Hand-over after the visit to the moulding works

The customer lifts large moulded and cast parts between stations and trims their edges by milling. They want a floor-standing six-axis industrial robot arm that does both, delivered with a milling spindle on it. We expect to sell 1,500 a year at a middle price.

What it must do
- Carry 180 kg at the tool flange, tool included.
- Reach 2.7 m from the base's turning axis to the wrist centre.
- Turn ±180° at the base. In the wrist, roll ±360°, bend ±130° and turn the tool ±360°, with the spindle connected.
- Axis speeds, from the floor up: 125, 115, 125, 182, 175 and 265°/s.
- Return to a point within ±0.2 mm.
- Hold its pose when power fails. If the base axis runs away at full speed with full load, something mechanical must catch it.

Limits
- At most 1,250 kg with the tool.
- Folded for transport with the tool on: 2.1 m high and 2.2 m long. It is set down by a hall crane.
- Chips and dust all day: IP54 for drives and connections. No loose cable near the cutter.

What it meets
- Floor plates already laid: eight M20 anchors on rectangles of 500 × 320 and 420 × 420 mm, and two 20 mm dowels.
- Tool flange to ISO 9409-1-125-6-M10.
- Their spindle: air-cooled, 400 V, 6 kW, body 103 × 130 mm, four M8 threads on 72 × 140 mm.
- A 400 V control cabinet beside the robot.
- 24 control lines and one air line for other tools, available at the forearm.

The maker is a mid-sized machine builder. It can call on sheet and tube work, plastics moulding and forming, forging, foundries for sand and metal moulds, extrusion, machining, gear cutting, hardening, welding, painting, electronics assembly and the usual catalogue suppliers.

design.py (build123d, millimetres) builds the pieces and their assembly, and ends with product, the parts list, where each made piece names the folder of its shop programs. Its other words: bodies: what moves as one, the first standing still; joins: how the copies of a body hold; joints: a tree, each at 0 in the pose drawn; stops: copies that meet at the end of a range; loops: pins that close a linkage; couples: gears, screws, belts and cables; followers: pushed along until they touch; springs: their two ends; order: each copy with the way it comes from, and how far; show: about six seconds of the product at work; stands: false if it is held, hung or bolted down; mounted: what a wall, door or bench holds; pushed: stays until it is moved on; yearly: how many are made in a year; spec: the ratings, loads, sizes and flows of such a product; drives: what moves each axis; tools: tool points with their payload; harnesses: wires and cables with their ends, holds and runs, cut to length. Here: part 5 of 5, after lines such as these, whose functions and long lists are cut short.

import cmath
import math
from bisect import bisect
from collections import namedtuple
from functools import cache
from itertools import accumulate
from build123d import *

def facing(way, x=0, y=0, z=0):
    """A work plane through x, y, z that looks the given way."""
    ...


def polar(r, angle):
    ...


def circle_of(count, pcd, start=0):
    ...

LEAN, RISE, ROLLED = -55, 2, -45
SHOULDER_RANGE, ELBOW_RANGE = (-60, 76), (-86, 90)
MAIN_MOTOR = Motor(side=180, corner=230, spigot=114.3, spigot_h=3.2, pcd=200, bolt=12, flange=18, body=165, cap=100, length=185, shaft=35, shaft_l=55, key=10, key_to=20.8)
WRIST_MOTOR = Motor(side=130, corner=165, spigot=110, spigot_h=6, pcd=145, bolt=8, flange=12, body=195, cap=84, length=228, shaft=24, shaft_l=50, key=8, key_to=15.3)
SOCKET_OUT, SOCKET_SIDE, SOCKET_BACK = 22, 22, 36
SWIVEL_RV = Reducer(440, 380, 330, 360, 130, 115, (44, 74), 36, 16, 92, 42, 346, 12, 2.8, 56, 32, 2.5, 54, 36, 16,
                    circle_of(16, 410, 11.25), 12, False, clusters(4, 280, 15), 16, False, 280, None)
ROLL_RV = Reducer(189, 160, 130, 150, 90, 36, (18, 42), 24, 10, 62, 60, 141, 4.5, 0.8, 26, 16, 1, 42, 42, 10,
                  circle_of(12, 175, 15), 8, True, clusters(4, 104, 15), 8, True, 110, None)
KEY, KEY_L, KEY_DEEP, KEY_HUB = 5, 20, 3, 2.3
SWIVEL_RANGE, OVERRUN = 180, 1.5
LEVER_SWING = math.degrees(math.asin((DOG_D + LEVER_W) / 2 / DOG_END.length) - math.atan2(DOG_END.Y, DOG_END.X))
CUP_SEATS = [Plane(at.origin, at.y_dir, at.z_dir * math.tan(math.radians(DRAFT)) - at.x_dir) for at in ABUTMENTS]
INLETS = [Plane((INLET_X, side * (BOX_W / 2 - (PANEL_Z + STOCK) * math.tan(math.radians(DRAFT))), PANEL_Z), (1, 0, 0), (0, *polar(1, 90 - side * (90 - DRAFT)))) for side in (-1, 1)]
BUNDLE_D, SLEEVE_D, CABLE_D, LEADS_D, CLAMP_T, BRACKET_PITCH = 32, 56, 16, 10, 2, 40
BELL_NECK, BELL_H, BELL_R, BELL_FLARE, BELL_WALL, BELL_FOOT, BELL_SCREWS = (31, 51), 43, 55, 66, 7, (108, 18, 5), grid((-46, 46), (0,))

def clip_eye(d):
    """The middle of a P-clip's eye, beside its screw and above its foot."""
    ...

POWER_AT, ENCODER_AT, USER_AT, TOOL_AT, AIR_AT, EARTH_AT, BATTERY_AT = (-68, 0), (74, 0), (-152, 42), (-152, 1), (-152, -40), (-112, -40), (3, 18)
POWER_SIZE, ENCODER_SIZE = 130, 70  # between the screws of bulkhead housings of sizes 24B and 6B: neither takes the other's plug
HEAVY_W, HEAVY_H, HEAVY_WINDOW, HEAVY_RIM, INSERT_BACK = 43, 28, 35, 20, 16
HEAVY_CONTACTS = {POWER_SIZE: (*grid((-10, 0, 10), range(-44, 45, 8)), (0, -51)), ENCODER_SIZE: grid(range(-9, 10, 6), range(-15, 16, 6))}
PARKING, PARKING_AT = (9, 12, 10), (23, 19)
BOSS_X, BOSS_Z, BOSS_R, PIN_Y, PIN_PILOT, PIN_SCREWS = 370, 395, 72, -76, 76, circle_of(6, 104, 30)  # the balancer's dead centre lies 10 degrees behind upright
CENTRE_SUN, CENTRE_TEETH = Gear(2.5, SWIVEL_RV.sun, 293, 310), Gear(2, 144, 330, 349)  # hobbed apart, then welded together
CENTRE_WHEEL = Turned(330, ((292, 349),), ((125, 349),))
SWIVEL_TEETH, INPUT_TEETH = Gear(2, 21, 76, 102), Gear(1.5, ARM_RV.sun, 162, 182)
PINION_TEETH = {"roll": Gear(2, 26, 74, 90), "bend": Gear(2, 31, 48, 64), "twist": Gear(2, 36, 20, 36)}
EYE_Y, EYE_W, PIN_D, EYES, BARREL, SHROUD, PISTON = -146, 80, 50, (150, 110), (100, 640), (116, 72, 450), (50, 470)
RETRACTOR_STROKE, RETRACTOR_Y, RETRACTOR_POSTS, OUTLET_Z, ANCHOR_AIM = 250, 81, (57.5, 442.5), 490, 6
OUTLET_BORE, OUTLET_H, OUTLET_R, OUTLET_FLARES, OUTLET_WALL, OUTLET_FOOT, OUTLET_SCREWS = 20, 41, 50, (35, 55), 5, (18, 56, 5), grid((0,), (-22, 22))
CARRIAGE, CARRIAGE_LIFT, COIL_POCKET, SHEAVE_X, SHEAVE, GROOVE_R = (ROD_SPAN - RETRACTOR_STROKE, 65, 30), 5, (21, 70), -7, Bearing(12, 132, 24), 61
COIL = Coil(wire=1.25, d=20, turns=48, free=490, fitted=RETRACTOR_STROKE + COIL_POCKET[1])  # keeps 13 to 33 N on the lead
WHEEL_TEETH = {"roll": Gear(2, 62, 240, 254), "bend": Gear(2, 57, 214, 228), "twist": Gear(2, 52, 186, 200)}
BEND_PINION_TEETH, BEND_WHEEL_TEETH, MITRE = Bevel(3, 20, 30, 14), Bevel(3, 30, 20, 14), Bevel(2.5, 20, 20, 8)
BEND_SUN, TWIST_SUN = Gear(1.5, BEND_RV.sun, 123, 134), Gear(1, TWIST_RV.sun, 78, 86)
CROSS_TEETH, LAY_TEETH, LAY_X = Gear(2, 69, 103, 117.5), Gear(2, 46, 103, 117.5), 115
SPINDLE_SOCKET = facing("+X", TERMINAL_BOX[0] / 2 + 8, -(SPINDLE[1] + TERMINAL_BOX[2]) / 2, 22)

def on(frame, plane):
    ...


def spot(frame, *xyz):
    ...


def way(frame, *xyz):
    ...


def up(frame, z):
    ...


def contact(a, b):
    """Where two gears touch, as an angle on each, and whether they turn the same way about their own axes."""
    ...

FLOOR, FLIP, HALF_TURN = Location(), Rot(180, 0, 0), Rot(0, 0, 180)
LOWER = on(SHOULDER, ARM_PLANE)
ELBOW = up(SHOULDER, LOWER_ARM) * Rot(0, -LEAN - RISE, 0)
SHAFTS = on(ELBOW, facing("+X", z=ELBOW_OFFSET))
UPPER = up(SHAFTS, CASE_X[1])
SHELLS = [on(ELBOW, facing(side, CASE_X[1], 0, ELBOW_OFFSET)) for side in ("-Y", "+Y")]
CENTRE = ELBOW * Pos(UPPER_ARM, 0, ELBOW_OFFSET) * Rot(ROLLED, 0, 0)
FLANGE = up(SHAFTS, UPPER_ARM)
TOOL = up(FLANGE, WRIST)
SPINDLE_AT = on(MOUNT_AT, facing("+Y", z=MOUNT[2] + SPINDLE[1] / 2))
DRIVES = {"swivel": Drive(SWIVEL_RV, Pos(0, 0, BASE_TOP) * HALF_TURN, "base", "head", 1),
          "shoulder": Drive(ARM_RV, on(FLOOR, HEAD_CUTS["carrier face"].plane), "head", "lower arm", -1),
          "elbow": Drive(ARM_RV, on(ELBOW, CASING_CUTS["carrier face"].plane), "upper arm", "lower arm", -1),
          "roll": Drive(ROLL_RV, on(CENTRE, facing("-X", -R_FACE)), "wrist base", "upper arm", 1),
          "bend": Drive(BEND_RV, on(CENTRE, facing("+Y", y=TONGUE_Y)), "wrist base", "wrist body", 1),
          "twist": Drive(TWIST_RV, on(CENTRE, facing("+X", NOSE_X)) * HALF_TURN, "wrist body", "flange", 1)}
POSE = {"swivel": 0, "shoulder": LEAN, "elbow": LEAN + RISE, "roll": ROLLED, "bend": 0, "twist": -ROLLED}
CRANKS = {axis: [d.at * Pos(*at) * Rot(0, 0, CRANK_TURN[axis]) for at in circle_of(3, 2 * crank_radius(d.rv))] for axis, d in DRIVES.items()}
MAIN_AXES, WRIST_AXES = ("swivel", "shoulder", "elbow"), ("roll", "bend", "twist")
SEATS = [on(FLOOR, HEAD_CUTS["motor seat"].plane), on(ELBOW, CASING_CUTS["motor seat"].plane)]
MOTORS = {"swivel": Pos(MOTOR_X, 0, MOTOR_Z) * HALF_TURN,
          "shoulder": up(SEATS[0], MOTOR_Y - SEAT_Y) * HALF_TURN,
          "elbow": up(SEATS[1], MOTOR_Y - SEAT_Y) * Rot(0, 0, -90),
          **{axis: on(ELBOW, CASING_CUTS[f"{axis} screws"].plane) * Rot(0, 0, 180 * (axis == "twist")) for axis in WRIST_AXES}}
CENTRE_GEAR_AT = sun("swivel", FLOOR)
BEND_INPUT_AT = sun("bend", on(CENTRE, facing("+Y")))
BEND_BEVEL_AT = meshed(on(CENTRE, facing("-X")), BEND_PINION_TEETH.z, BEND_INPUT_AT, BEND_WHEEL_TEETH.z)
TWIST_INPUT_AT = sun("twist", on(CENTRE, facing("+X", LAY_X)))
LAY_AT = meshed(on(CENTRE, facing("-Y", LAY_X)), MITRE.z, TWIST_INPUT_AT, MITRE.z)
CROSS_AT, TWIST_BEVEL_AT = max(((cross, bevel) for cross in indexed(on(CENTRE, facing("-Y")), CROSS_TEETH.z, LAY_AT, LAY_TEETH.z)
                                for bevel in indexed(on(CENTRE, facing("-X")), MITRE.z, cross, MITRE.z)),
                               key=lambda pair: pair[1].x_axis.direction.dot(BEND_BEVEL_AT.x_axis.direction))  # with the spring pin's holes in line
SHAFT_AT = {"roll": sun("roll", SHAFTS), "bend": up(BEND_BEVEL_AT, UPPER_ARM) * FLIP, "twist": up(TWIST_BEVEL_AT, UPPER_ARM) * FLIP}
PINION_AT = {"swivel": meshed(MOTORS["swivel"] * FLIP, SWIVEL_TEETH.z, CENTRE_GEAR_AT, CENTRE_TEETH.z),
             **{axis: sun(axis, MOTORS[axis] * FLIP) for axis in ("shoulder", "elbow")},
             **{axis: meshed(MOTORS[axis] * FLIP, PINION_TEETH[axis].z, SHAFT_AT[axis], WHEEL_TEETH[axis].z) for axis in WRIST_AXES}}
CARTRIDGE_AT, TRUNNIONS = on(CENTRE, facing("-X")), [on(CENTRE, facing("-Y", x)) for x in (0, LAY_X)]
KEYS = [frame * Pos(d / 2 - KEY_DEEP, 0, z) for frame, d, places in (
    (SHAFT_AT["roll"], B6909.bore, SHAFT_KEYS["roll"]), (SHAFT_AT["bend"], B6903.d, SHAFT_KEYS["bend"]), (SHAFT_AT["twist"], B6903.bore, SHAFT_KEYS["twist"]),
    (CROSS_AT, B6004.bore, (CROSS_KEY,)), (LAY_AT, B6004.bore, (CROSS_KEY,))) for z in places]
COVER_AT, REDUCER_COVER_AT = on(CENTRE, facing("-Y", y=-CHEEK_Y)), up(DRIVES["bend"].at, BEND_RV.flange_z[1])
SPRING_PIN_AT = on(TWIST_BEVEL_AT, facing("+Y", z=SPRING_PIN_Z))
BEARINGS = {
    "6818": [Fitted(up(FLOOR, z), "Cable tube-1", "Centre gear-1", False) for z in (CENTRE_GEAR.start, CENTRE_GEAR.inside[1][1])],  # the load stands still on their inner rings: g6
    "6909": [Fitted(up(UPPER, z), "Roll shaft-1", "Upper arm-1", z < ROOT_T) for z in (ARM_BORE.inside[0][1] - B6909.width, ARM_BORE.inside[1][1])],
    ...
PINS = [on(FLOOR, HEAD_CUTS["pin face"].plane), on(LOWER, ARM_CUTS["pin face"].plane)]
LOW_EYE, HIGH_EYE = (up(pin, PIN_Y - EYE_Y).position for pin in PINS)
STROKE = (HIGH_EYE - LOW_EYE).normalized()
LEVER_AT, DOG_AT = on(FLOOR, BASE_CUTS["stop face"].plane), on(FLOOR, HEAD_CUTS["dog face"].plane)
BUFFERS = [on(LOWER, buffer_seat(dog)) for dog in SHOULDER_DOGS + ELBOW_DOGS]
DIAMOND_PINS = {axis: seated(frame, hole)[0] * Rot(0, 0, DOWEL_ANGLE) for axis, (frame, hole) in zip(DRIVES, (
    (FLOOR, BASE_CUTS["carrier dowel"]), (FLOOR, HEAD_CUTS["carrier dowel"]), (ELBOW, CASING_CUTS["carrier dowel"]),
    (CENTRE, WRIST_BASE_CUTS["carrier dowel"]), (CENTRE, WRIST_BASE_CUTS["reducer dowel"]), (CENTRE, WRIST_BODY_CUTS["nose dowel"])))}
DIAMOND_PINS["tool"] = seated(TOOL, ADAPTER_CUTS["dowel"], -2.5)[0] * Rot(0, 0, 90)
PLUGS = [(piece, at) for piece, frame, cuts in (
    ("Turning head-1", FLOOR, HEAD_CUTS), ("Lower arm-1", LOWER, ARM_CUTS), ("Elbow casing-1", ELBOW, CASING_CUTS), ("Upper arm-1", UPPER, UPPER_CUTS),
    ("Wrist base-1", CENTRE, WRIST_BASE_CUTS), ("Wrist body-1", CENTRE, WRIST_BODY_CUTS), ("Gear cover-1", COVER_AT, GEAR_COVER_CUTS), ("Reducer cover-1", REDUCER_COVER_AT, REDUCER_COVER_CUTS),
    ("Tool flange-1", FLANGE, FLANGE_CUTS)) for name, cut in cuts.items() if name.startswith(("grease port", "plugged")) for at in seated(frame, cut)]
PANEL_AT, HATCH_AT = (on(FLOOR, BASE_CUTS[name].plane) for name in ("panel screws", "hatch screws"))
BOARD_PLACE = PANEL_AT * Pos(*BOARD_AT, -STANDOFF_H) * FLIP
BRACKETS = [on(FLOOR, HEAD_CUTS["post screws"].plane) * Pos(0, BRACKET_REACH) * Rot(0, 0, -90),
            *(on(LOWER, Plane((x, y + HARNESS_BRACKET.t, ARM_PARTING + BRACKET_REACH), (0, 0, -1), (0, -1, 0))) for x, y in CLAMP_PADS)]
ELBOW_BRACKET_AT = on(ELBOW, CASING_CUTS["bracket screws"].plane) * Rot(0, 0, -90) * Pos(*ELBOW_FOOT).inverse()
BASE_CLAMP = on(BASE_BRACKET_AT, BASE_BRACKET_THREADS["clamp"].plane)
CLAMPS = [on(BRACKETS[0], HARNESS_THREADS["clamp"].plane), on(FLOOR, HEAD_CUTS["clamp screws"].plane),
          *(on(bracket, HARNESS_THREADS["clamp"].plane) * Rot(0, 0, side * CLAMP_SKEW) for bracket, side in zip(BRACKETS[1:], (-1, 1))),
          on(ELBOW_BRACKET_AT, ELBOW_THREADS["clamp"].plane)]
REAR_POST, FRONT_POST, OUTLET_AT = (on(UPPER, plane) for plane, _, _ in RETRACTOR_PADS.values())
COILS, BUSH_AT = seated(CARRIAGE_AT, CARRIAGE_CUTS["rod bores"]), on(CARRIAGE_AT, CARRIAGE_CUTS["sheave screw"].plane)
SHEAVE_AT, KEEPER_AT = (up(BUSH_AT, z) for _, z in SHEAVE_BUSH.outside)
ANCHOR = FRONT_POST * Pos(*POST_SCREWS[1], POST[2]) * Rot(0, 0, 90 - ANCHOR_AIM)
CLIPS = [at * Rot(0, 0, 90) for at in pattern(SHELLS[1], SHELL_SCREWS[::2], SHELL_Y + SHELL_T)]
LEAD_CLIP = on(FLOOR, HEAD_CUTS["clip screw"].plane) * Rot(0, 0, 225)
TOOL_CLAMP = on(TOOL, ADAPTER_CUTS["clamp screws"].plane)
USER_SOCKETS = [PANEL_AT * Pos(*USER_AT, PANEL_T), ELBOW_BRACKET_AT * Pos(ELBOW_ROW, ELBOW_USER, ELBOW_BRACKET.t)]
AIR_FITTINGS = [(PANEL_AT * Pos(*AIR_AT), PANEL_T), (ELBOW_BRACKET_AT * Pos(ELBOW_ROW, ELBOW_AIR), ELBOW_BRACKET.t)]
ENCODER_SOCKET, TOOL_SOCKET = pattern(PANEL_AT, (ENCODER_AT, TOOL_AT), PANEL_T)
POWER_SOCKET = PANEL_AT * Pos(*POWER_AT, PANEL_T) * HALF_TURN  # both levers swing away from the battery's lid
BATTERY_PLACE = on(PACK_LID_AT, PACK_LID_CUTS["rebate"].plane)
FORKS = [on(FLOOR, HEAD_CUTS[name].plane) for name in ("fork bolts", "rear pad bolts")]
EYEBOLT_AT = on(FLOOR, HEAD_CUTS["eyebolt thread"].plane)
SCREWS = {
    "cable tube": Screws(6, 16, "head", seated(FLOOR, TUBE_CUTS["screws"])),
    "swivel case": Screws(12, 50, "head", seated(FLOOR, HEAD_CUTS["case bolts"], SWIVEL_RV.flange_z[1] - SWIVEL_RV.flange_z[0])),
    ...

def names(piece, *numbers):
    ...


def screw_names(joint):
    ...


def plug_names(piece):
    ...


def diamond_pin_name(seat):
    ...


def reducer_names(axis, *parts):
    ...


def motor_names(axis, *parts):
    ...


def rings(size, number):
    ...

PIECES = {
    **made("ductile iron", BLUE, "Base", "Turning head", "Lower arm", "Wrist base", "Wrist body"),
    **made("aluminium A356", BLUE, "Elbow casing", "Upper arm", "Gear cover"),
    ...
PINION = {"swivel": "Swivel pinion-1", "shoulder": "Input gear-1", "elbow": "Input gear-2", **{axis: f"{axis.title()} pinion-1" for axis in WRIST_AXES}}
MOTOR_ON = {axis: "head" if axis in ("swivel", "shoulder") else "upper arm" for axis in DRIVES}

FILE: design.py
BODIES = {
    "base": ["Base-1"],
    "stop lever": ["Stop lever-1"],
    "head": ["Turning head-1", "Cable tube-1", "Centre spacer-1", "Ring 90-1", "Motor seat-1", *names("Motor seal", 1, 2), "Balancer pin-1", "Pin cap-1", "Stop dog-1", *names("Grommet", 1, 2), "Lead clip-1",
             "Harness bracket-1", *names("Sleeve clamp", 1, 2), *names("Fork plate", 1, 2), *names("Fork tube", 1, 2), *names("Fork shelf", 1, 2), "Eyebolt-1"],
    "lower arm": ["Lower arm-1", "Balancer pin-2", "Pin cap-2", *names("Core cover", 1, 2), *names("Harness bracket", 2, 3), *names("Sleeve clamp", 3, 4), *names("Buffer", 1, 2, 3, 4)],
    "upper arm": ["Elbow casing-1", "Upper arm-1", "Motor seat-2", "Motor seal-3", *names("Arm shell", 1, 2), "Pressure ring-1", "Stop bar-1",
                  "Elbow bracket-1", "Sleeve clamp-5", "User socket-2", "Air fitting-2", "Air nut-2", *names("Lead clip", 2, 3), *names("Washer", 1, 2, 3, 4, 5, 6),
                  *names("Retractor post", 1, 2), *names("Guide rod", 1, 2), *names("Retractor spring", 1, 2), "Cable clip-1", "Outlet guide-1"],
    "carriage": ["Retractor carriage-1", "Sheave bush-1", "Sheave keeper-1"],
    "sheave": ["Sheave-1"],
    "wrist base": ["Wrist base-1", "Cartridge-1", "Cartridge shim-1", "Bend shim-1", "Trunnion seal-1"],
    "wrist body": ["Wrist body-1", "Gear cover-1", "Reducer cover-1", *names("Trunnion", 1, 2), *names("Trunnion shim", 1, 2), "Twist shim-1", "Bend end cap-1"],
    "flange": ["Tool flange-1", "Twist end cap-1", "Tool adapter-1", diamond_pin_name("tool"), "Bell clamp-1", "Spindle mount-1", "Spindle body-1", "Spindle fan-1", "Spindle terminals-1"],
    "cutter": ["Spindle shaft-1", "Cutter-1"],
    "cylinder": ["Balancer cylinder-1"],
    "piston": ["Balancer rod-1"],
    "centre gear": ["Centre gear-1", "Centre wheel-1"],
    "roll shaft": ["Roll shaft-1", "Roll wheel-1", "Ring 45-1", "Key-1"],
    "bend shaft": ["Bend shaft-1", "Bend wheel-1", *names("Key", 2, 3)],
    "twist shaft": ["Twist shaft-1", "Twist wheel-1", *names("Key", 4, 5)],
    "bend bevel": ["Bend bevel-1", "Ring 45-2"],
    "bend input": ["Bend input-1", "Ring 15-1"],
    "twist bevel": ["Twist bevel-1", "Coupling-1", "Coupling pin-1"],
    "cross shaft": ["Cross shaft-1", "Key-6", *names("Ring 20", 1, 2)],
    "cross wheel": ["Cross wheel-1"],
    "lay shaft": ["Cross shaft-2", "Lay wheel-1", "Key-7", *names("Ring 20", 3, 4)],
    "twist input": ["Twist input-1", "Ring 10-1"],
}


def hinge(name, parent, frame, moves=None, **more):
    return {"name": name, "type": "hinge", "on": parent, "moves": moves or name, "at": spot(frame, 0, 0, 0), "axis": way(frame), **more}


def travel(axis, low, high):
    return [low - POSE[axis], high - POSE[axis]]


def wrist_travel(axis, low, high, drawn):
    """A wrist axis' range in any pose. The other drives stand still meanwhile, so the coaxial shafts take up its turning; the tool's lead draws the retractor out."""
    return {"range": travel(axis, low, high), "after": {"retractor": drawn, **{other: 0 for other in DRIVES if other != axis}}}


def geared(follower, driver):
    """Two gears in mesh, each as its joint, copy, place and number of teeth."""
    return {"follows": follower[0], "drive": driver[0], "ratio": contact(follower[2], driver[2])[2] * driver[3] / follower[3], "between": [follower[1], driver[1]]}


def first_crank(axis):
    return f"{axis} crank 1", reducer_names(axis, "crank")[0], CRANKS[axis][0], DRIVES[axis].rv.crank


def sun_ratio(rv):
    """Turns of the sun for one of the carrier, with the case held."""
    return 1 + rv.pins * rv.crank / rv.sun


JOINTS = [
    hinge("swivel", "base", DRIVES["swivel"].at, "head", range=travel("swivel", -SWIVEL_RANGE, SWIVEL_RANGE)),
    hinge("shoulder", "head", DRIVES["shoulder"].at * FLIP, "lower arm", range=travel("shoulder", *SHOULDER_RANGE)),
    hinge("elbow", "lower arm", DRIVES["elbow"].at, "upper arm", range=travel("elbow", *ELBOW_RANGE)),
    hinge("roll", "upper arm", on(CENTRE, facing("+X")), "wrist base", **wrist_travel("roll", -360, 360, 125)),
    hinge("bend", "wrist base", on(CENTRE, facing("+Y")), "wrist body", **wrist_travel("bend", -130, 130, 90)),
    hinge("twist", "wrist body", TOOL, "flange", **wrist_travel("twist", -360, 360, RETRACTOR_STROKE)),
    hinge("spindle", "flange", SPINDLE_AT, "cutter"),
    hinge("stop lever", "base", LEVER_AT, range=[-LEVER_SWING, LEVER_SWING]),
    hinge("balancer", "head", up(PINS[0], PIN_Y - EYE_Y) * FLIP, "cylinder", range=[-5, 102]),
    {"name": "balancer stroke", "type": "slide", "on": "cylinder", "moves": "piston", "at": list(LOW_EYE + STROKE * BARREL[1]), "axis": list(STROKE), "range": [-146, 58]},
    {"name": "retractor", "type": "slide", "on": "upper arm", "moves": "carriage", "at": spot(COILS[0], 0, 0, 0), "axis": way(COILS[0]), "range": [0, RETRACTOR_STROKE]},
    hinge("sheave", "carriage", SHEAVE_AT),
    hinge("centre gear", "head", up(CENTRE_GEAR_AT, CENTRE_WHEEL.start)),
    *(hinge(f"{axis} shaft", "upper arm", up(SHAFT_AT[axis], WHEEL_TEETH[axis].start)) for axis in WRIST_AXES),
    # The cross shaft runs in the wrist body's trunnion, on the bend axis; its turns are counted from the wrist base
    *(hinge(name, "wrist base", at) for name, at in (("bend bevel", BEND_BEVEL_AT), ("bend input", BEND_INPUT_AT), ("twist bevel", TWIST_BEVEL_AT), ("cross shaft", CROSS_AT))),
    *(hinge(name, "wrist body", at) for name, at in (("cross wheel", CROSS_AT), ("lay shaft", LAY_AT), ("twist input", TWIST_INPUT_AT))),
]
COUPLES = []
for axis, drive in DRIVES.items():
    BODIES[drive.carrier_on] += [*reducer_names(axis, "carrier"), diamond_pin_name(axis)]
    BODIES[drive.case_on] += reducer_names(axis, "case", "bearing", "seal")
    BODIES[MOTOR_ON[axis]] += motor_names(axis, "frame", "stator", "brake", "bearing", "encoder")
    BODIES[f"{axis} rotor"] = [*motor_names(axis, "rotor"), PINION[axis]]
    JOINTS.append(hinge(f"{axis} rotor", MOTOR_ON[axis], PINION_AT[axis]))
    for k, (copy, at) in enumerate(zip(reducer_names(axis, "crank"), CRANKS[axis]), 1):
        BODIES[f"{axis} crank {k}"] = [copy]
        JOINTS.append(hinge(f"{axis} crank {k}", drive.carrier_on, at))
    for k, copy in enumerate(reducer_names(axis, "disc"), 1):
        BODIES[f"{axis} disc {k}"] = [copy]
        JOINTS.append(hinge(f"{axis} disc {k}", f"{axis} crank 1", CRANKS[axis][0] * Pos(0, (3 - 2 * k) * drive.rv.throw, drive.rv.plate)))
        output = reducer_names(axis, "carrier" if axis in ("elbow", "roll") else "case")
        COUPLES.append({"follows": f"{axis} disc {k}", "drive": axis, "ratio": -drive.sense * drive.rv.pins, "between": [copy, *output], "unit": True})
    for k, copy in enumerate(reducer_names(axis, "crank"), 1):
        COUPLES.append({"follows": f"{axis} crank {k}", "drive": f"{axis} disc 1", "ratio": -1, "between": [copy, reducer_names(axis, "disc")[0]], "unit": True})
for body in BODIES.values():
    body += [plug for piece in body for plug in plug_names(piece)]
for joint, screws in SCREWS.items():
    BODIES[screws.body] += screw_names(joint)
for size, places in BEARINGS.items():
    for k, bearing in enumerate(places, 1):
        for seat, ring in zip((bearing.shaft, bearing.housing), rings(size, k)):
            next(body for body in BODIES.values() if seat in body).append(ring)

BEND_INPUT_GEAR, TWIST_INPUT_GEAR = ("bend input", "Bend input-1", BEND_INPUT_AT), ("twist input", "Twist input-1", TWIST_INPUT_AT)
COUPLES += [
    {"follows": "centre gear", "drive": "swivel crank 1", "ratio": -sun_ratio(SWIVEL_RV) / SWIVEL_RV.pins, "between": ["Centre gear-1", first_crank("swivel")[1]]},
    geared(("swivel rotor", PINION["swivel"], PINION_AT["swivel"], SWIVEL_TEETH.z), ("centre gear", "Centre wheel-1", CENTRE_GEAR_AT, CENTRE_TEETH.z)),
    *(geared((f"{axis} rotor", PINION[axis], PINION_AT[axis], INPUT_TEETH.z), first_crank(axis)) for axis in ("shoulder", "elbow")),
    {"follows": "roll shaft", "drive": "roll crank 1", "ratio": sun_ratio(ROLL_RV) / ROLL_RV.pins, "between": ["Roll shaft-1", first_crank("roll")[1]]},
    geared((*BEND_INPUT_GEAR, BEND_SUN.z), first_crank("bend")),
    geared(("bend bevel", "Bend bevel-1", BEND_BEVEL_AT, BEND_PINION_TEETH.z), (*BEND_INPUT_GEAR, BEND_WHEEL_TEETH.z)),
    geared((*TWIST_INPUT_GEAR, TWIST_SUN.z), first_crank("twist")),
    geared(("lay shaft", "Cross shaft-2", LAY_AT, MITRE.z), (*TWIST_INPUT_GEAR, MITRE.z)),
    geared(("cross wheel", "Cross wheel-1", CROSS_AT, CROSS_TEETH.z), ("lay shaft", "Lay wheel-1", LAY_AT, LAY_TEETH.z)),
    geared(("twist bevel", "Twist bevel-1", TWIST_BEVEL_AT, MITRE.z), ("cross shaft", "Cross shaft-1", CROSS_AT, MITRE.z)),
    *(geared((f"{axis} rotor", PINION[axis], PINION_AT[axis], PINION_TEETH[axis].z), (f"{axis} shaft", f"{axis.title()} wheel-1", SHAFT_AT[axis], WHEEL_TEETH[axis].z)) for axis in WRIST_AXES),
]
LOOPS = [{"between": ["piston", "lower arm"], "at": list(HIGH_EYE), "axis": [0, 1, 0]},
         *({"between": pair, "at": spot(key, KEY_DEEP, 0, 0), "axis": way(key)}
           for pair, key in ((["cross shaft", "cross wheel"], KEYS[5]), (["twist shaft", "twist bevel"], KEYS[4]), (["bend shaft", "bend bevel"], KEYS[2])))]

JOINS = [
    *([f"Fork {piece}-{k}", f"Fork plate-{k}", "weld"] for k in (1, 2) for piece in ("tube", "shelf")),  # MAG fillet welds
    ["Centre wheel-1", "Centre gear-1", "weld"],  # a laser seam, before hardening
    ["Cutter-1", "Spindle shaft-1", "press"],  # gripped by the spindle's ER32 collet
    ["Battery-1", "Pack clip-1", "clamp"],  # between the clip's springy sides
    *([pin, "Base-1", "press"] for pin in ("Stop pin-1", *names("Inlet plug", 1, 2))), ["Stop dog-1", "Turning head-1", "press"],
    *([diamond_pin_name(seat), f"{piece}-1", "press"] for seat, piece in zip(DIAMOND_PINS, ("Base", "Turning head", "Elbow casing", "Wrist base", "Wrist base", "Wrist body", "Tool adapter"))),
    ["Coupling pin-1", "Twist bevel-1", "press"], ["Bend end cap-1", "Reducer cover-1", "press"], ["Twist end cap-1", "Tool flange-1", "press"],
    ["Panel gasket-1", "Base-1", "glue"], ["Hatch gasket-1", "Base-1", "glue"], ["Lid gasket-1", "Pack lid-1", "glue"], ["Parking cap-1", "Pack lid-1", "glue"],  # self-adhesive
    *([grommet, "Cable tube-1", "press"] for grommet in names("Grommet", 1, 2)),
    *([ring, seat, "press"] for size, places in BEARINGS.items() for k, bearing in enumerate(places, 1)
      for ring, seat, tight in zip(rings(size, k), (bearing.shaft, bearing.housing), (bearing.tight, True)) if tight),
    *([seal, seat, "press"] for seal, seat in (("Motor seal-1", "Turning head-1"), ("Motor seal-2", "Motor seat-1"), ("Motor seal-3", "Motor seat-2"), ("Tube seal-1", "Swivel reducer carrier-1"))),
    ["Trunnion seal-1", "Wrist base-1", "press"], ["Roll wheel-1", "Roll shaft-1", "press"],
    ["Bend wheel-1", "Bend shaft-1", "glue"], ["Twist wheel-1", "Twist shaft-1", "glue"],  # keyed, and pushed on with a retaining compound that a puller breaks
]


# Order of assembly. A housing is warmed to take a bearing that is already on its shaft.
# Reducer faces and gear rooms are closed with liquid gasket and filled with grease, which are no pieces here

def put(pieces, frame=None, far=120, side=1):
    """Pieces come in along the frame's z, from that side."""
    step = {"put": [pieces] if isinstance(pieces, str) else pieces}
    return step if frame is None else {**step, "from": way(frame, 0, 0, side), "travel": far}


def bolt(*joints):
    return [put(screw_names(joint), SCREWS[joint].places[0], SCREWS[joint].length + 5) for joint in joints]


def bolt_in_turn(joint, far=80):
    return [put(name, SCREWS[joint].places[0], far) for name in screw_names(joint)]


def plugged(piece):
    return [put(f"Grease plug-{k}", at, 20) for k, (host, at) in enumerate(PLUGS, 1) if host == piece]


def keyed(number):
    return {"put": [f"Key-{number}"], "from": way(KEYS[number - 1], 1, 0, 0), "travel": 20}


def dowelled(axis):
    return put(diamond_pin_name(axis), DRIVES[axis].at, 25)


def group(name, *steps):
    return {"group": name, "steps": list(steps)}


def motor_steps(axis):
    return [group(f"{axis} motor", put(motor_names(axis)), put(PINION[axis], PINION_AT[axis]), *bolt(f"{axis} pinion")),
            put(f"@{axis} motor", MOTORS[axis], 300), *bolt_in_turn(f"{axis} motor", 210)]


def arm_drive_steps(axis, k):
    seat = SEATS[k - 1]
    return [dowelled(axis), put(reducer_names(axis), DRIVES[axis].at, 200), *bolt(f"{axis} carrier"),
            group(f"{axis} seat", put(f"Motor seat-{k}"), put(f"Motor seal-{k + 1}", seat, side=-1)),
            put(f"@{axis} seat", seat), *bolt(f"{axis} seat"), *motor_steps(axis)]


def trunnion_steps(k):
    """A sleeve through the trunnion backs the first inner ring while the shaft is pressed in."""
    at = TRUNNIONS[k - 1]
    return [group(f"trunnion {k}", put(f"Trunnion-{k}"), put(rings("6004", 2 * k - 1), at, side=-1), put(f"Cross shaft-{k}", at, side=-1), put(rings("6004", 2 * k), at),
                  put(f"Ring 20-{2 * k - 1}", at), keyed(5 + k)), put(f"Trunnion shim-{k}", at), put(f"@trunnion {k}", at)]


ORDER = [
    # The head lies upside down in a turn-over stand until the base is bolted on
    group("centre gear", put("Centre gear-1"), put("Centre wheel-1", FLOOR), put(rings("6818", 1), FLOOR, side=-1), put("Centre spacer-1", FLOOR), put(rings("6818", 2), FLOOR)),
    group("base", put("Base-1"), *(put(f"Stop cup-{k}", plane.location, 20) for k, plane in enumerate(CUP_SEATS, 1)), *bolt("cup 1", "cup 2"),
          put("Stop lever-1", FLOOR), put("Stop pin-1", FLOOR), dowelled("swivel"),
          *(put(f"Inlet plug-{k}", plane.location, 20) for k, plane in enumerate(INLETS, 1))),
    group("swivel", put("Turning head-1"), put("Cable tube-1", FLOOR, 200), *bolt("cable tube"), put(["Motor seal-1", "Grommet-2"], FLOOR), *plugged("Turning head-1"),
          put("Stop dog-1", DOG_AT), *(put(pieces, FLOOR, 180, -1) for pieces in ("@centre gear", "Ring 90-1")),
          put(reducer_names("swivel"), FLOOR, 180, -1), *bolt("swivel case"), put(["Tube seal-1", "Grommet-1"], FLOOR, 40, -1),
          put("@base", FLOOR, side=-1), *bolt("swivel carrier")),
    put("@swivel"), *motor_steps("swivel"), *arm_drive_steps("shoulder", 1),
    put("Balancer pin-1", PINS[0]), *bolt("low pin"), put("Harness bracket-1", BRACKETS[0]), *bolt("head bracket"),
    put("Lead clip-1", LEAD_CLIP, 30), *bolt("lead clip"),
    group("lower arm", put("Lower arm-1"), put(names("Core cover", 1, 2), LOWER, side=-1), *bolt("core covers"), *plugged("Lower arm-1"),
          put("Balancer pin-2", PINS[1]), *bolt("high pin"), *(put(f"Buffer-{k}", at, 20) for k, at in enumerate(BUFFERS, 1))),
    put("@lower arm", LOWER, 400), *bolt("shoulder case"),
    put(["Balancer cylinder-1", "Balancer rod-1"], LOWER), put(names("Pin cap", 1, 2), LOWER), *bolt("low cap", "high cap"),
    put(names("Harness bracket", 2, 3), LOWER), *bolt("arm brackets"),
    group("casing", put("Elbow casing-1"), put("Pressure ring-1", SEATS[1]), *arm_drive_steps("elbow", 2), put(rings("6003", 1), SHAFTS), *plugged("Elbow casing-1")),
    put("@casing", LOWER, 200, -1), *bolt("elbow case"),
    group("twist bevel", put("Twist bevel-1"), put(rings("6903", 1), CARTRIDGE_AT)),
    group("bevels", put("Bend bevel-1"), put(rings("6809", 1), CARTRIDGE_AT, 180), put(rings("6903", 2), CARTRIDGE_AT), put("@twist bevel", CARTRIDGE_AT, 140, -1),
          put("Coupling-1", CARTRIDGE_AT), put("Coupling pin-1", SPRING_PIN_AT, 45),
          put("Cartridge-1", CARTRIDGE_AT, 180), put(rings("6809", 2), CARTRIDGE_AT), put("Ring 45-2", CARTRIDGE_AT)),
    *(step for axis, size, at in (("bend", "6908", BEND_INPUT_AT), ("twist", "6806", TWIST_INPUT_AT)) for step in (
        group(f"{axis} input", put(f"{axis.title()} input-1"), put(rings(size, 1), at)),
        group(f"{axis} reducer", put(reducer_names(axis)), put(f"{axis.title()} shim-1", at, side=-1), put(f"@{axis} input", at, side=-1)))),
    group("bend wheel", put("Bend wheel-1"), put(rings("6003", 2), SHAFTS, side=-1), put(rings("6809", 3), SHAFTS)),
    group("bend shaft", put("Bend shaft-1"), keyed(2), put("@bend wheel", SHAFTS, side=-1)),
    group("roll shaft", put("Roll shaft-1"), put(rings("6909", 1), SHAFTS, side=-1), keyed(1), put("Roll wheel-1", SHAFTS, side=-1), put("@bend shaft", SHAFTS, 850, -1), keyed(3)),
    group("tube", put("Upper arm-1"), put("@roll shaft", SHAFTS, 850, -1), put(rings("6909", 2), SHAFTS, 200), put("Ring 45-1", SHAFTS, 200), *plugged("Upper arm-1")),
    group("upper arm", put("Wrist base-1"), *plugged("Wrist base-1"), put("Cartridge shim-1", CARTRIDGE_AT), put("@bevels", CARTRIDGE_AT, 260), *bolt("cartridge"),
          put(rings("6911", 1), TRUNNIONS[0]), put("Trunnion seal-1", TRUNNIONS[0]), put("Wrist body-1", FLANGE, 220),
          *plugged("Wrist body-1"), *trunnion_steps(1), *trunnion_steps(2), *bolt("trunnions"), put("Cross wheel-1", CROSS_AT), put("Lay wheel-1", LAY_AT), put(names("Ring 20", 2, 4), LAY_AT),
          put("Gear cover-1", COVER_AT), *bolt("gear cover"), *plugged("Gear cover-1"),
          dowelled("bend"), put("@bend reducer", BEND_INPUT_AT), *bolt("bend carrier"), put("Reducer cover-1", REDUCER_COVER_AT), *bolt("bend case"), *plugged("Reducer cover-1"),
          *(put(pieces, REDUCER_COVER_AT) for pieces in (rings("6002", 1), "Ring 15-1", "Bend end cap-1")),
          dowelled("twist"), put("@twist reducer", FLANGE), *bolt("twist carrier"), put("Tool flange-1", FLANGE), *bolt("twist case"), *plugged("Tool flange-1"),
          *(put(pieces, FLANGE) for pieces in (rings("6900", 1), "Ring 10-1", "Twist end cap-1")),
          dowelled("roll"), put(reducer_names("roll"), SHAFTS, side=-1), *bolt("roll carrier"),
          group("twist shaft", put("Twist shaft-1"), keyed(5)), put("@twist shaft", SHAFTS, 220, -1),
          put("@tube", SHAFTS, 920, -1), *bolt_in_turn("roll case"), keyed(4), put("Twist wheel-1", SHAFTS, side=-1)),
    put("@upper arm", SHAFTS), *bolt_in_turn("arm root"), *(step for axis in WRIST_AXES for step in motor_steps(axis)),
    put("Stop bar-1", ELBOW), *bolt("stop bar"),
    group("elbow bracket", put("Elbow bracket-1"), put(["User socket-2", "Air fitting-2"], ELBOW_BRACKET_AT), *bolt("user socket"), put("Air nut-2", ELBOW_BRACKET_AT, side=-1)),
    put("@elbow bracket", ELBOW_BRACKET_AT), *bolt("elbow bracket"),
    put("Panel gasket-1", PANEL_AT),
    group("panel", put("Connector panel-1"), put(["Power socket-1", "Encoder socket-1", "User socket-1", "Tool socket-1", "Air fitting-1"], PANEL_AT), *bolt("heavy sockets", "round sockets", "earth"),
          put(["Air nut-1", "Base bracket-1", *names("Standoff", 1, 2, 3, 4)], PANEL_AT, side=-1), *bolt("base bracket"),
          put("Encoder board-1", BOARD_PLACE), *bolt("board"), put("Bundle clamp-1", BASE_CLAMP), *bolt("base clamp")),
    put("@panel", PANEL_AT, 320), *bolt("panel", "earth bolt"),
    group("pack", put("Pack lid-1"), put(["Lid gasket-1", "Pack clip-1", "Parking cap-1"], BATTERY_PLACE), *bolt("battery"), put("Battery-1", BATTERY_PLACE, 30)),
    put("@pack", PANEL_AT), *bolt("pack lid"),
    *(step for k, clamp in enumerate(CLAMPS[:4], 1) for step in (put(f"Sleeve clamp-{k}", clamp, 65), *bolt_in_turn(f"clamp {k}"))),
    {"put": ["Sleeve clamp-5"], "path": [way(CLAMPS[4], 0, 0, 30), way(ELBOW, 0, 0, 220)]}, *bolt_in_turn("clamp 5", 30),
    group("retractor", put("Retractor post-1"), put(names("Guide rod", 1, 2), UPPER, 20), put("Retractor carriage-1", UPPER, 400), put(names("Retractor spring", 1, 2), UPPER, 400), put("Retractor post-2", UPPER)),
    put("@retractor", REAR_POST), put("Cable clip-1", ANCHOR, 30), *bolt("posts"), put("Outlet guide-1", OUTLET_AT), *bolt("outlet"),
    *(put(piece, BUSH_AT, 40) for piece in ("Sheave bush-1", "Sheave-1")),
    group("adapter", put("Tool adapter-1"), put(diamond_pin_name("tool"), TOOL, 25, -1)),
    put("@adapter", TOOL), *bolt("adapter"), put("Bell clamp-1", TOOL_CLAMP, 60), *bolt_in_turn("tool clamp"),
    group("spindle", put(["Spindle body-1", "Spindle fan-1", "Spindle terminals-1", "Spindle shaft-1"]), put("Cutter-1", SPINDLE_AT, side=-1), put("Spindle mount-1", TOOL, side=-1), *bolt("spindle")),
    put("@spindle", TOOL), *bolt("mount"), put("Sheave keeper-1", BUSH_AT, 40), *bolt("sheave"),
    put("Arm shell-1", SHELLS[0]), put(names("Washer", 1, 2, 3, 4), SHELLS[0]), *bolt("near shell"),
    put("Arm shell-2", SHELLS[1]), put(names("Washer", 5, 6), SHELLS[1]), *bolt("far shell"), put(names("Lead clip", 2, 3), SHELLS[1]), *bolt("clips"),
    put("Hatch gasket-1", HATCH_AT), put("Hatch-1", HATCH_AT), *bolt("hatch"),
    *(step for k, fork in enumerate(FORKS, 1) for step in (
        group(f"fork bracket {k}", put(f"Fork plate-{k}"), put(f"Fork tube-{k}", fork), put(f"Fork shelf-{k}", fork)), put(f"@fork bracket {k}", fork), *bolt(f"fork {k}"))),
    put("Eyebolt-1", EYEBOLT_AT, 40),
]


# Wiring. The cabinet, which is left out, holds the rectifier, six servo amplifiers, the spindle's inverter and the stop circuit,
# whose contactors cut the amplifiers and let the spring-applied brakes close.
#   400 V from the amplifiers, Power socket: 16 A to each main motor in 4 mm2, 8.4 A to each wrist motor in 1.5 mm2, as loose PTFE cores that bear the swivel's twist
#   24 V from the brake supply, Power socket: 1.2 A to each main brake, 0.6 A to each wrist brake
#   5 V, 0.6 A from the servo board, Encoder socket: through the Encoder board to six serial absolute encoders in screened 6x0.14
#     each screen has a pin on the board, which bonds it to the earthed panel through its four standoffs, and to the cabinet's screen through the socket
#   3.6 V from the Battery: keeps the encoders' turn counts
#   400 V, 12 A from the inverter, Tool socket: to the spindle in loose 2.5 mm2 cores, each phase with a screen of its own; its fan sits on its shaft
#     the tool's lead plugs in at the elbow and crosses the wrist in a conduit, which the retractor keeps taut
#   24 user lines in six screened 4x0.34, whose screens end on the sockets' shells, and one air line: from the base to the elbow
# All that shares the bundle with the motors' phases is insulated for 600 V
ENCODER_AMPS, WIRE_COLOUR = 0.1, {"+5V": "red", "GND": "black", "SCREEN": "grey", "P": "blue", "N": "white"}
CABINET_PINS = ["+5V", *(f"{axis.upper()}_N" for axis in DRIVES), "SCREEN", "+5V", "GND", *(f"{axis.upper()}_P" for axis in DRIVES), "SCREEN", "GND"]
USER_CONTACTS, SHELL_TAGS = circle_of(15, 16) + circle_of(9, 9), circle_of(6, 21)


def encoder_pins(axis):
    return ["SCREEN", "+5V", "GND", "VBAT", "GND", f"{axis.upper()}_P", f"{axis.upper()}_N"]


def cable_end(copy, by, frame, z, side=1, **more):
    return {"on": copy, "by": by, "at": spot(frame, 0, 0, z), "out": way(frame, 0, 0, side), "row": way(frame, 1, 0, 0), **more}


def contacts(frame, points):
    return {str(n): spot(frame, *at, -INSERT_BACK) for n, at in enumerate(points, 1)}


def motor_plug(axis, by, side):
    motor = MAIN_MOTOR if axis in MAIN_AXES else WRIST_MOTOR
    socket = on(MOTORS[axis], facing("+X", motor.side / 2 + SOCKET_OUT, side * SOCKET_SIDE, motor.body - SOCKET_BACK))
    angled = {} if axis in ("shoulder", "elbow") else {"exit": way(MOTORS[axis])}
    return cable_end(motor_names(axis, "frame")[0], by, socket, 0, **angled, keyed="each lead reaches its own motor only")


def clamped(copy, frame, d):
    return {"by": copy, "at": spot(frame, 0, 0, d / 2), "along": way(frame, 0, 1, 0)}


def clipped(copy, frame, d):
    x, z = clip_eye(d)
    return {"by": copy, "at": spot(frame, x, 0, z), "along": way(frame, 0, 1, 0)}


def breakout(frame, at, along):
    return {"at": spot(frame, *at), "along": way(frame, *along)}


def led(frame, *points):
    return [spot(frame, *p) for p in points]


def motor_wires(k, axis):
    size, amps, brake = (4, 16, 1.2) if axis in MAIN_AXES else (1.5, 8.4, 0.6)
    cores = [("U", size, "black", amps), ("V", size, "brown", amps), ("W", size, "grey", amps), ("PE", size, "green-yellow", 0), ("BRAKE+", 0.5, "red", brake), ("BRAKE-", 0.5, "blue", brake)]
    return [[net if net == "PE" else f"{axis.upper()}_{net}", f"power.{6 * k + pin}", f"{axis} power.{pin}", f"{mm2} mm2 PTFE flex 600 V {colour}", load]
            for pin, (net, mm2, colour, load) in enumerate(cores, 1)]


def encoder_cable(axis):
    """Three pairs, and the screen's drain wire."""
    signals = zip(encoder_pins(axis), ("grey", "red", "black", "orange", "brown", "blue", "white"))
    return {"kind": "6x0.14 PTFE screened robot cable 600 V, twisted pairs", "from": f"{axis} port", "to": f"{axis} encoder",
            "cores": [[net, str(pin), str(pin), colour, ENCODER_AMPS * (net != "SCREEN")] for pin, (net, colour) in enumerate(signals, 1)]}


def user_cable(k):
    """Four lines, and the screen's drain wire."""
    lines = [[f"USER_{n}", str(n), str(n), colour, 1] for n, colour in enumerate(("white", "brown", "green", "yellow"), 4 * k + 1)]
    tag = str(len(USER_CONTACTS) + k + 1)
    return {"kind": "4x0.34 PTFE screened robot cable 600 V", "from": "user in", "to": "user out", "cores": [*lines, ["SCREEN", tag, tag, "grey", 0]]}


def spindle_phases(start, end):
    return [{"kind": "1x2.5 PTFE screened robot cable 600 V", "from": start, "to": end, "cores": [[f"SPINDLE_{phase}", str(n), str(n), colour, 12]]}
            for n, (phase, colour) in enumerate(zip("UVW", ("black", "brown", "grey")), 1)]


def spindle_earth(start, end):
    return ["PE", f"{start}.4", f"{end}.4", "2.5 mm2 PTFE flex 600 V green-yellow"]


def braided(*via):
    return {"via": list(via), "cover": "braid"}


def sleeved(*via):
    return {"via": list(via), "cover": "conduit 42"}  # a padded sleeve over a spring guard


def to_motor(hold, axis, frame, *points):
    """The two leads of a motor, from a breakout."""
    power, encoder = ([hold, length, *led(frame, *points), f"{axis} {plug}"] for plug, length in zip(("power", "encoder"), MOTOR_LEADS[axis]))
    return [braided(*power), encoder]


MOTOR_LEADS = {"swivel": (435, 395), "shoulder": (400, 450), "elbow": (445, 490), "roll": (395, 395), "bend": (455, 460), "twist": (320, 345)}
TOOL_PLUG = {"by": "M23", "at": spot(ELBOW, 170, 150, 375), "row": way(ELBOW, 0, 0, 1), "body": "upper arm"}
ARM_HARNESS = {
    "name": "Arm",
    "after": "@panel",  # wired to the panel and clamped to its bracket on the bench, then drawn up through the cable tube

    "ends": {"power": cable_end("Power socket-1", "ferrule", POWER_SOCKET, -INSERT_BACK, -1, pins=contacts(POWER_SOCKET, HEAVY_CONTACTS[POWER_SIZE])),
             "earth": {"on": screw_names("earth")[0], "by": "ring M6", "at": spot(PANEL_AT, *EARTH_AT, 0), "out": [0, 0, 1], "row": [1, 0, 0]},
             **{f"user {side}": cable_end(f"User socket-{k}", "solder", at, -INSERT_BACK, -1, pins=contacts(at, USER_CONTACTS + SHELL_TAGS))
                for k, (side, at) in enumerate(zip(("in", "out"), USER_SOCKETS), 1)},
             "tool": cable_end("Tool socket-1", "solder", TOOL_SOCKET, -INSERT_BACK, -1, pins=contacts(TOOL_SOCKET, circle_of(4, 10))),
             "tool out": {**TOOL_PLUG, "out": way(ELBOW, -1, 0, 0), "mates": "Tool.plug"},
             **{f"air {side}": cable_end(f"Air fitting-{k}", "fitting", at, t - 20, -1) for k, (side, (at, t)) in enumerate(zip(("in", "out"), AIR_FITTINGS), 1)},
             **{f"{axis} port": {"board": "Encoder board-1", "ref": f"J{k}", "keyed": "axis letter on each lead"} for k, axis in enumerate(DRIVES, 1)},
             **{f"{axis} power": motor_plug(axis, "M23", -1) for axis in DRIVES},
             **{f"{axis} encoder": motor_plug(axis, "M12 8", 1) for axis in DRIVES}},
    "holds": {"root": breakout(FLOOR, (-250, 0, 80), (1, 0, 0)),
              "base": clamped("Bundle clamp-1", BASE_CLAMP, BUNDLE_D),
              **{f"c{k}": clamped(f"Sleeve clamp-{k}", at, SLEEVE_D) for k, at in enumerate(CLAMPS, 1)},
              "cheek": clipped("Lead clip-1", LEAD_CLIP, LEADS_D)},
    "runs": [{"via": ["power", 205, "root"], "cover": "ties"}, ["earth", 305, "root"], {"via": ["user in", 275, "root"], "cover": "ties"}, {"via": ["tool", 270, "root"], "cover": "ties"}, ["air in", 270, "root"],
             *([f"{axis} port", 236, "root"] for axis in DRIVES),
             ["root", 82, "base"],
             braided("base", 1070, [-30, 0, 110], [0, 0, 210], [0, 0, 380], [10, -20, 560], [-10, -150, 650], "c1"),
             *to_motor("c1", "swivel", FLOOR, (-280, -150, 680)),
             braided("c1", 570, [-260, -120, 700], [-130, 60, 680], "cheek"), *to_motor("cheek", "shoulder", FLOOR, (5, 130, 565), (10, 250, 560)),
             sleeved("c1", 530, [-290, -248, 515], "c2"),
             sleeved("c2", 840, *([x, -250, z] for x, z in ((172, 475), (252, 559), (285, 682), (194, 794))), "c3", 584, "c4", 810, *led(ELBOW, (30, -265, -60), (-85, -260, 110), (-130, -190, 290)), "c5"),
             *to_motor("c5", "elbow", ELBOW, (-100, 200, 340)),
             *to_motor("c5", "roll", ELBOW, (-115, 60, 395), (-100, -10, 435), (-85, -110, 400)),
             *to_motor("c5", "bend", ELBOW, (-115, 60, 310), (-100, -20, 262), (-85, -170, 256)),
             *to_motor("c5", "twist", ELBOW, (-115, 160, 315)),
             braided("c5", 245, *led(ELBOW, (-100, 85, 330), (-85, 68, 272)), "user out"), ["c5", 275, *led(ELBOW, (-95, 122, 335), (-78, 116, 280)), "air out"],
             braided("c5", 345, *led(ELBOW, (-100, 100, 355), (20, 135, 375)), "tool out")],
    "wires": [["PE", f"power.{len(HEAVY_CONTACTS[POWER_SIZE])}", "earth.1", "4 mm2 flex green-yellow"],  # from the socket's own earth terminal
              *(wire for k, axis in enumerate(DRIVES) for wire in motor_wires(k, axis)),
              spindle_earth("tool", "tool out")],
    "cables": [*map(encoder_cable, DRIVES), *map(user_cable, range(len(SHELL_TAGS))), {"kind": "PU hose", "d": 12, "from": "air in", "to": "air out"}, *spindle_phases("tool", "tool out")],
}
TOOL_HARNESS = {
    "name": "Tool",
    "after": "@spindle",
    "ends": {"plug": {**TOOL_PLUG, "out": way(ELBOW, 1, 0, 0), "mates": "Arm.tool out"},
             "spindle": cable_end("Spindle terminals-1", "M23", on(SPINDLE_AT, SPINDLE_SOCKET), 0, exit=way(SPINDLE_AT, 0, *polar(1, 20)), row=way(SPINDLE_AT, 0, *polar(1, -70)))},
    "holds": {**{f"clip {k}": {**clipped(clip, at, LEADS_D), "after": clip} for k, (clip, at) in enumerate(zip(names("Lead clip", 2, 3), CLIPS), 1)},
              "anchor": clipped("Cable clip-1", ANCHOR, CABLE_D),
              "bell": {"by": "Bell clamp-1", "at": spot(TOOL_CLAMP, 0, sum(BELL_NECK) / 2, BELL_H), "along": way(TOOL_CLAMP, 0, 1, 0)}},
    "runs": [braided("plug", 180, "clip 1", 151, "clip 2", 340, *led(UPPER, (98, 26, 390), (76, 38, 462), (48, 72, 490), (46, 108, 478)), "anchor"), braided("bell", 275, "spindle"),
             {"via": ["anchor", 1750, *led(SHEAVE_AT, *((*polar(GROOVE_R, angle), SHEAVE.width / 2) for angle in range(90, 271, 30))),
                      *led(OUTLET_AT, (-20, 0, OUTLET_H), (20, 0, OUTLET_H)), *led(UPPER, (110, 115, 790), (180, 50, 1060)), "bell"], "cover": "conduit 12"}],
    "wires": [spindle_earth("plug", "spindle")],
    "cables": spindle_phases("plug", "spindle"),
}
LINK_HARNESS = {
    "name": "Link",
    "after": "Encoder board-1",
    "ends": {"board": {"board": "Encoder board-1", "ref": "J7"},
             "socket": cable_end("Encoder socket-1", "ferrule", ENCODER_SOCKET, -INSERT_BACK, -1, pins=contacts(ENCODER_SOCKET, HEAVY_CONTACTS[ENCODER_SIZE]))},
    "runs": [{"via": ["board", 115, "socket"], "cover": "twisted"}],
    "wires": [[net, f"board.{n}", f"socket.{n}", f"AWG24 {WIRE_COLOUR.get(net) or WIRE_COLOUR[net[-1]]}", 3 * ENCODER_AMPS * (net != "SCREEN")] for n, net in enumerate(CABINET_PINS, 1)],
}
PACK_PLUG = {"by": "JST SM 2", "at": spot(BATTERY_PLACE, 20, -20, 62), "row": way(BATTERY_PLACE, 0, 1, 0)}  # comes out through the window with the lid
EITHER = "both battery sockets have the same pins and a diode each, so either takes either lead"
BACKUP_HARNESS = {
    "name": "Backup",
    "after": "Encoder board-1",
    "ends": {"plug": {**PACK_PLUG, "out": way(BATTERY_PLACE, 1, 0, 0), "mates": "Battery.plug"}, "board": {"board": "Encoder board-1", "ref": "J8", "keyed": EITHER}},
    "runs": [{"via": ["plug", 190, "board"], "cover": "twisted"}],
    "wires": [["BAT1", "plug.1", "board.1", "AWG24 red", 0.01], ["GND", "plug.2", "board.2", "AWG24 black", 0.01]],
}
SPARE_HARNESS = {  # parked on the lid; it takes the new pack before the old one is unplugged
    "name": "Spare",
    "after": "Encoder board-1",
    "ends": {"plug": cable_end("Parking cap-1", PACK_PLUG["by"], BATTERY_PLACE * Pos(*PARKING_AT), PARKING[2], row=PACK_PLUG["row"]), "board": {"board": "Encoder board-1", "ref": "J9", "keyed": EITHER}},
    "runs": [{"via": ["plug", 215, "board"], "cover": "twisted"}],
    "wires": [["BAT2", "plug.1", "board.1", "AWG24 red", 0.01], ["GND", "plug.2", "board.2", "AWG24 black", 0.01]],
}
BATTERY_HARNESS = {
    "name": "Battery",
    "after": "Battery-1",
    "ends": {"cell": cable_end("Battery-1", "lead", BATTERY_PLACE * Pos(-6, 16), 18), "plug": {**PACK_PLUG, "out": way(BATTERY_PLACE, -1, 0, 0), "mates": "Backup.plug"}},
    "runs": [{"via": ["cell", 85, "plug"], "cover": "twisted"}],
    "wires": [["BAT1", "cell.1", "plug.1", "AWG24 red", 0.01], ["GND", "cell.2", "plug.2", "AWG24 black", 0.01]],
}
HARNESSES = [ARM_HARNESS, TOOL_HARNESS, LINK_HARNESS, BACKUP_HARNESS, SPARE_HARNESS, BATTERY_HARNESS]


def milling(swivel, lean, rise, turns, seconds, roll=0, twist=0, drawn=0):
    pose = {"swivel": swivel, "shoulder": lean, "elbow": lean + rise, "roll": roll, "bend": rise, "twist": twist}
    return {"move": {**{axis: angle - POSE[axis] for axis, angle in pose.items()}, "spindle": -360 * turns, "retractor": drawn}, "seconds": seconds}


RATINGS = {"swivel": (3100, 7800, 125), "shoulder": (4900, 12250, 115), "elbow": (4900, 12250, 125), "roll": (1000, 2400, 182), "bend": (1000, 2600, 175), "twist": (620, 1500, 265)}

product = {
    "name": "Six-axis handling robot, 180 kg, with milling spindle",
    "yearly": 1500,
    "pieces": PIECES,
    "bodies": BODIES,
    "joins": JOINS,
    "joints": JOINTS,
    "couples": COUPLES,
    "loops": LOOPS,
    "followers": [{"joint": "stop lever", "between": ["Stop lever-1", "Stop dog-1"], "pushed": True}],
    "stops": [*({"joint": "stop lever", "at": side * LEVER_SWING, "between": ["Stop lever-1", cup]} for side, cup in zip((-1, 1), names("Stop cup", 1, 2))),
              *({"joint": "retractor", "at": at, "between": ["Retractor carriage-1", post]} for at, post in zip((0, RETRACTOR_STROKE), names("Retractor post", 1, 2)))],
    "springs": [{"copy": f"Retractor spring-{k}", "from": ["carriage", spot(at, 0, 0, 0)], "to": ["upper arm", spot(at, 0, 0, COIL.fitted)]} for k, at in enumerate(COILS, 1)],
    # The twist motor turns with the roll as well as with the bend
    "drives": [*({"joint": axis, "by": motor_names(axis, "stator", "rotor"), "rated": rated, "peak": peak, "speed": speed, "brake": True,
                  **{"bend": {"with": "roll"}, "twist": {"with": "bend"}}.get(axis, {})} for axis, (rated, peak, speed) in RATINGS.items()),
               {"joint": "spindle", "by": ["Spindle body-1", "Spindle shaft-1"], "rated": 3.2, "peak": 5, "speed": 108000}],
    "tools": [{"on": "Tool flange-1", "at": spot(TOOL, 0, 0, 0), "payload_kg": 180}],  # the spindle and its blocks count toward the 180 kg
    "harnesses": HARNESSES,
    "order": ORDER,
    "show": [milling(-50, -10, -20, 2, 1.2), milling(-30, 25, -42, 4, 0.8), milling(30, 25, -42, 9, 1.4), milling(30, 38, -30, 11, 0.5),
             milling(-30, 38, -30, 16, 1.4, twist=25), milling(0, -5, -20, 18, 1, roll=70, twist=-90, drawn=45), milling(0, LEAN, RISE, 19, 1.2, roll=ROLLED, twist=-ROLLED)],
    "stands": False,
    "mounted": ["Base-1"],
    "spec": {"grams": 1060000, "mates": [["Tool flange-1", "PCD 125"]],  # 1020 kg of arm, and an estimated 40 kg of tool and fork bracket
             "volts": 400, "watts": 11000,  # a mean 5 kVA for the axes and 6 kW for the spindle, fused in the cabinet
             "ip": 54,  # of the gear rooms, motors and sockets; the base is open to the floor, and drains there
             "flows": [{"of": "air", "bar": 5, "bore": 6, **{side: spot(at, 0, 0, t + 12) for side, (at, t) in zip(("in", "out"), AIR_FITTINGS)}}]},
}
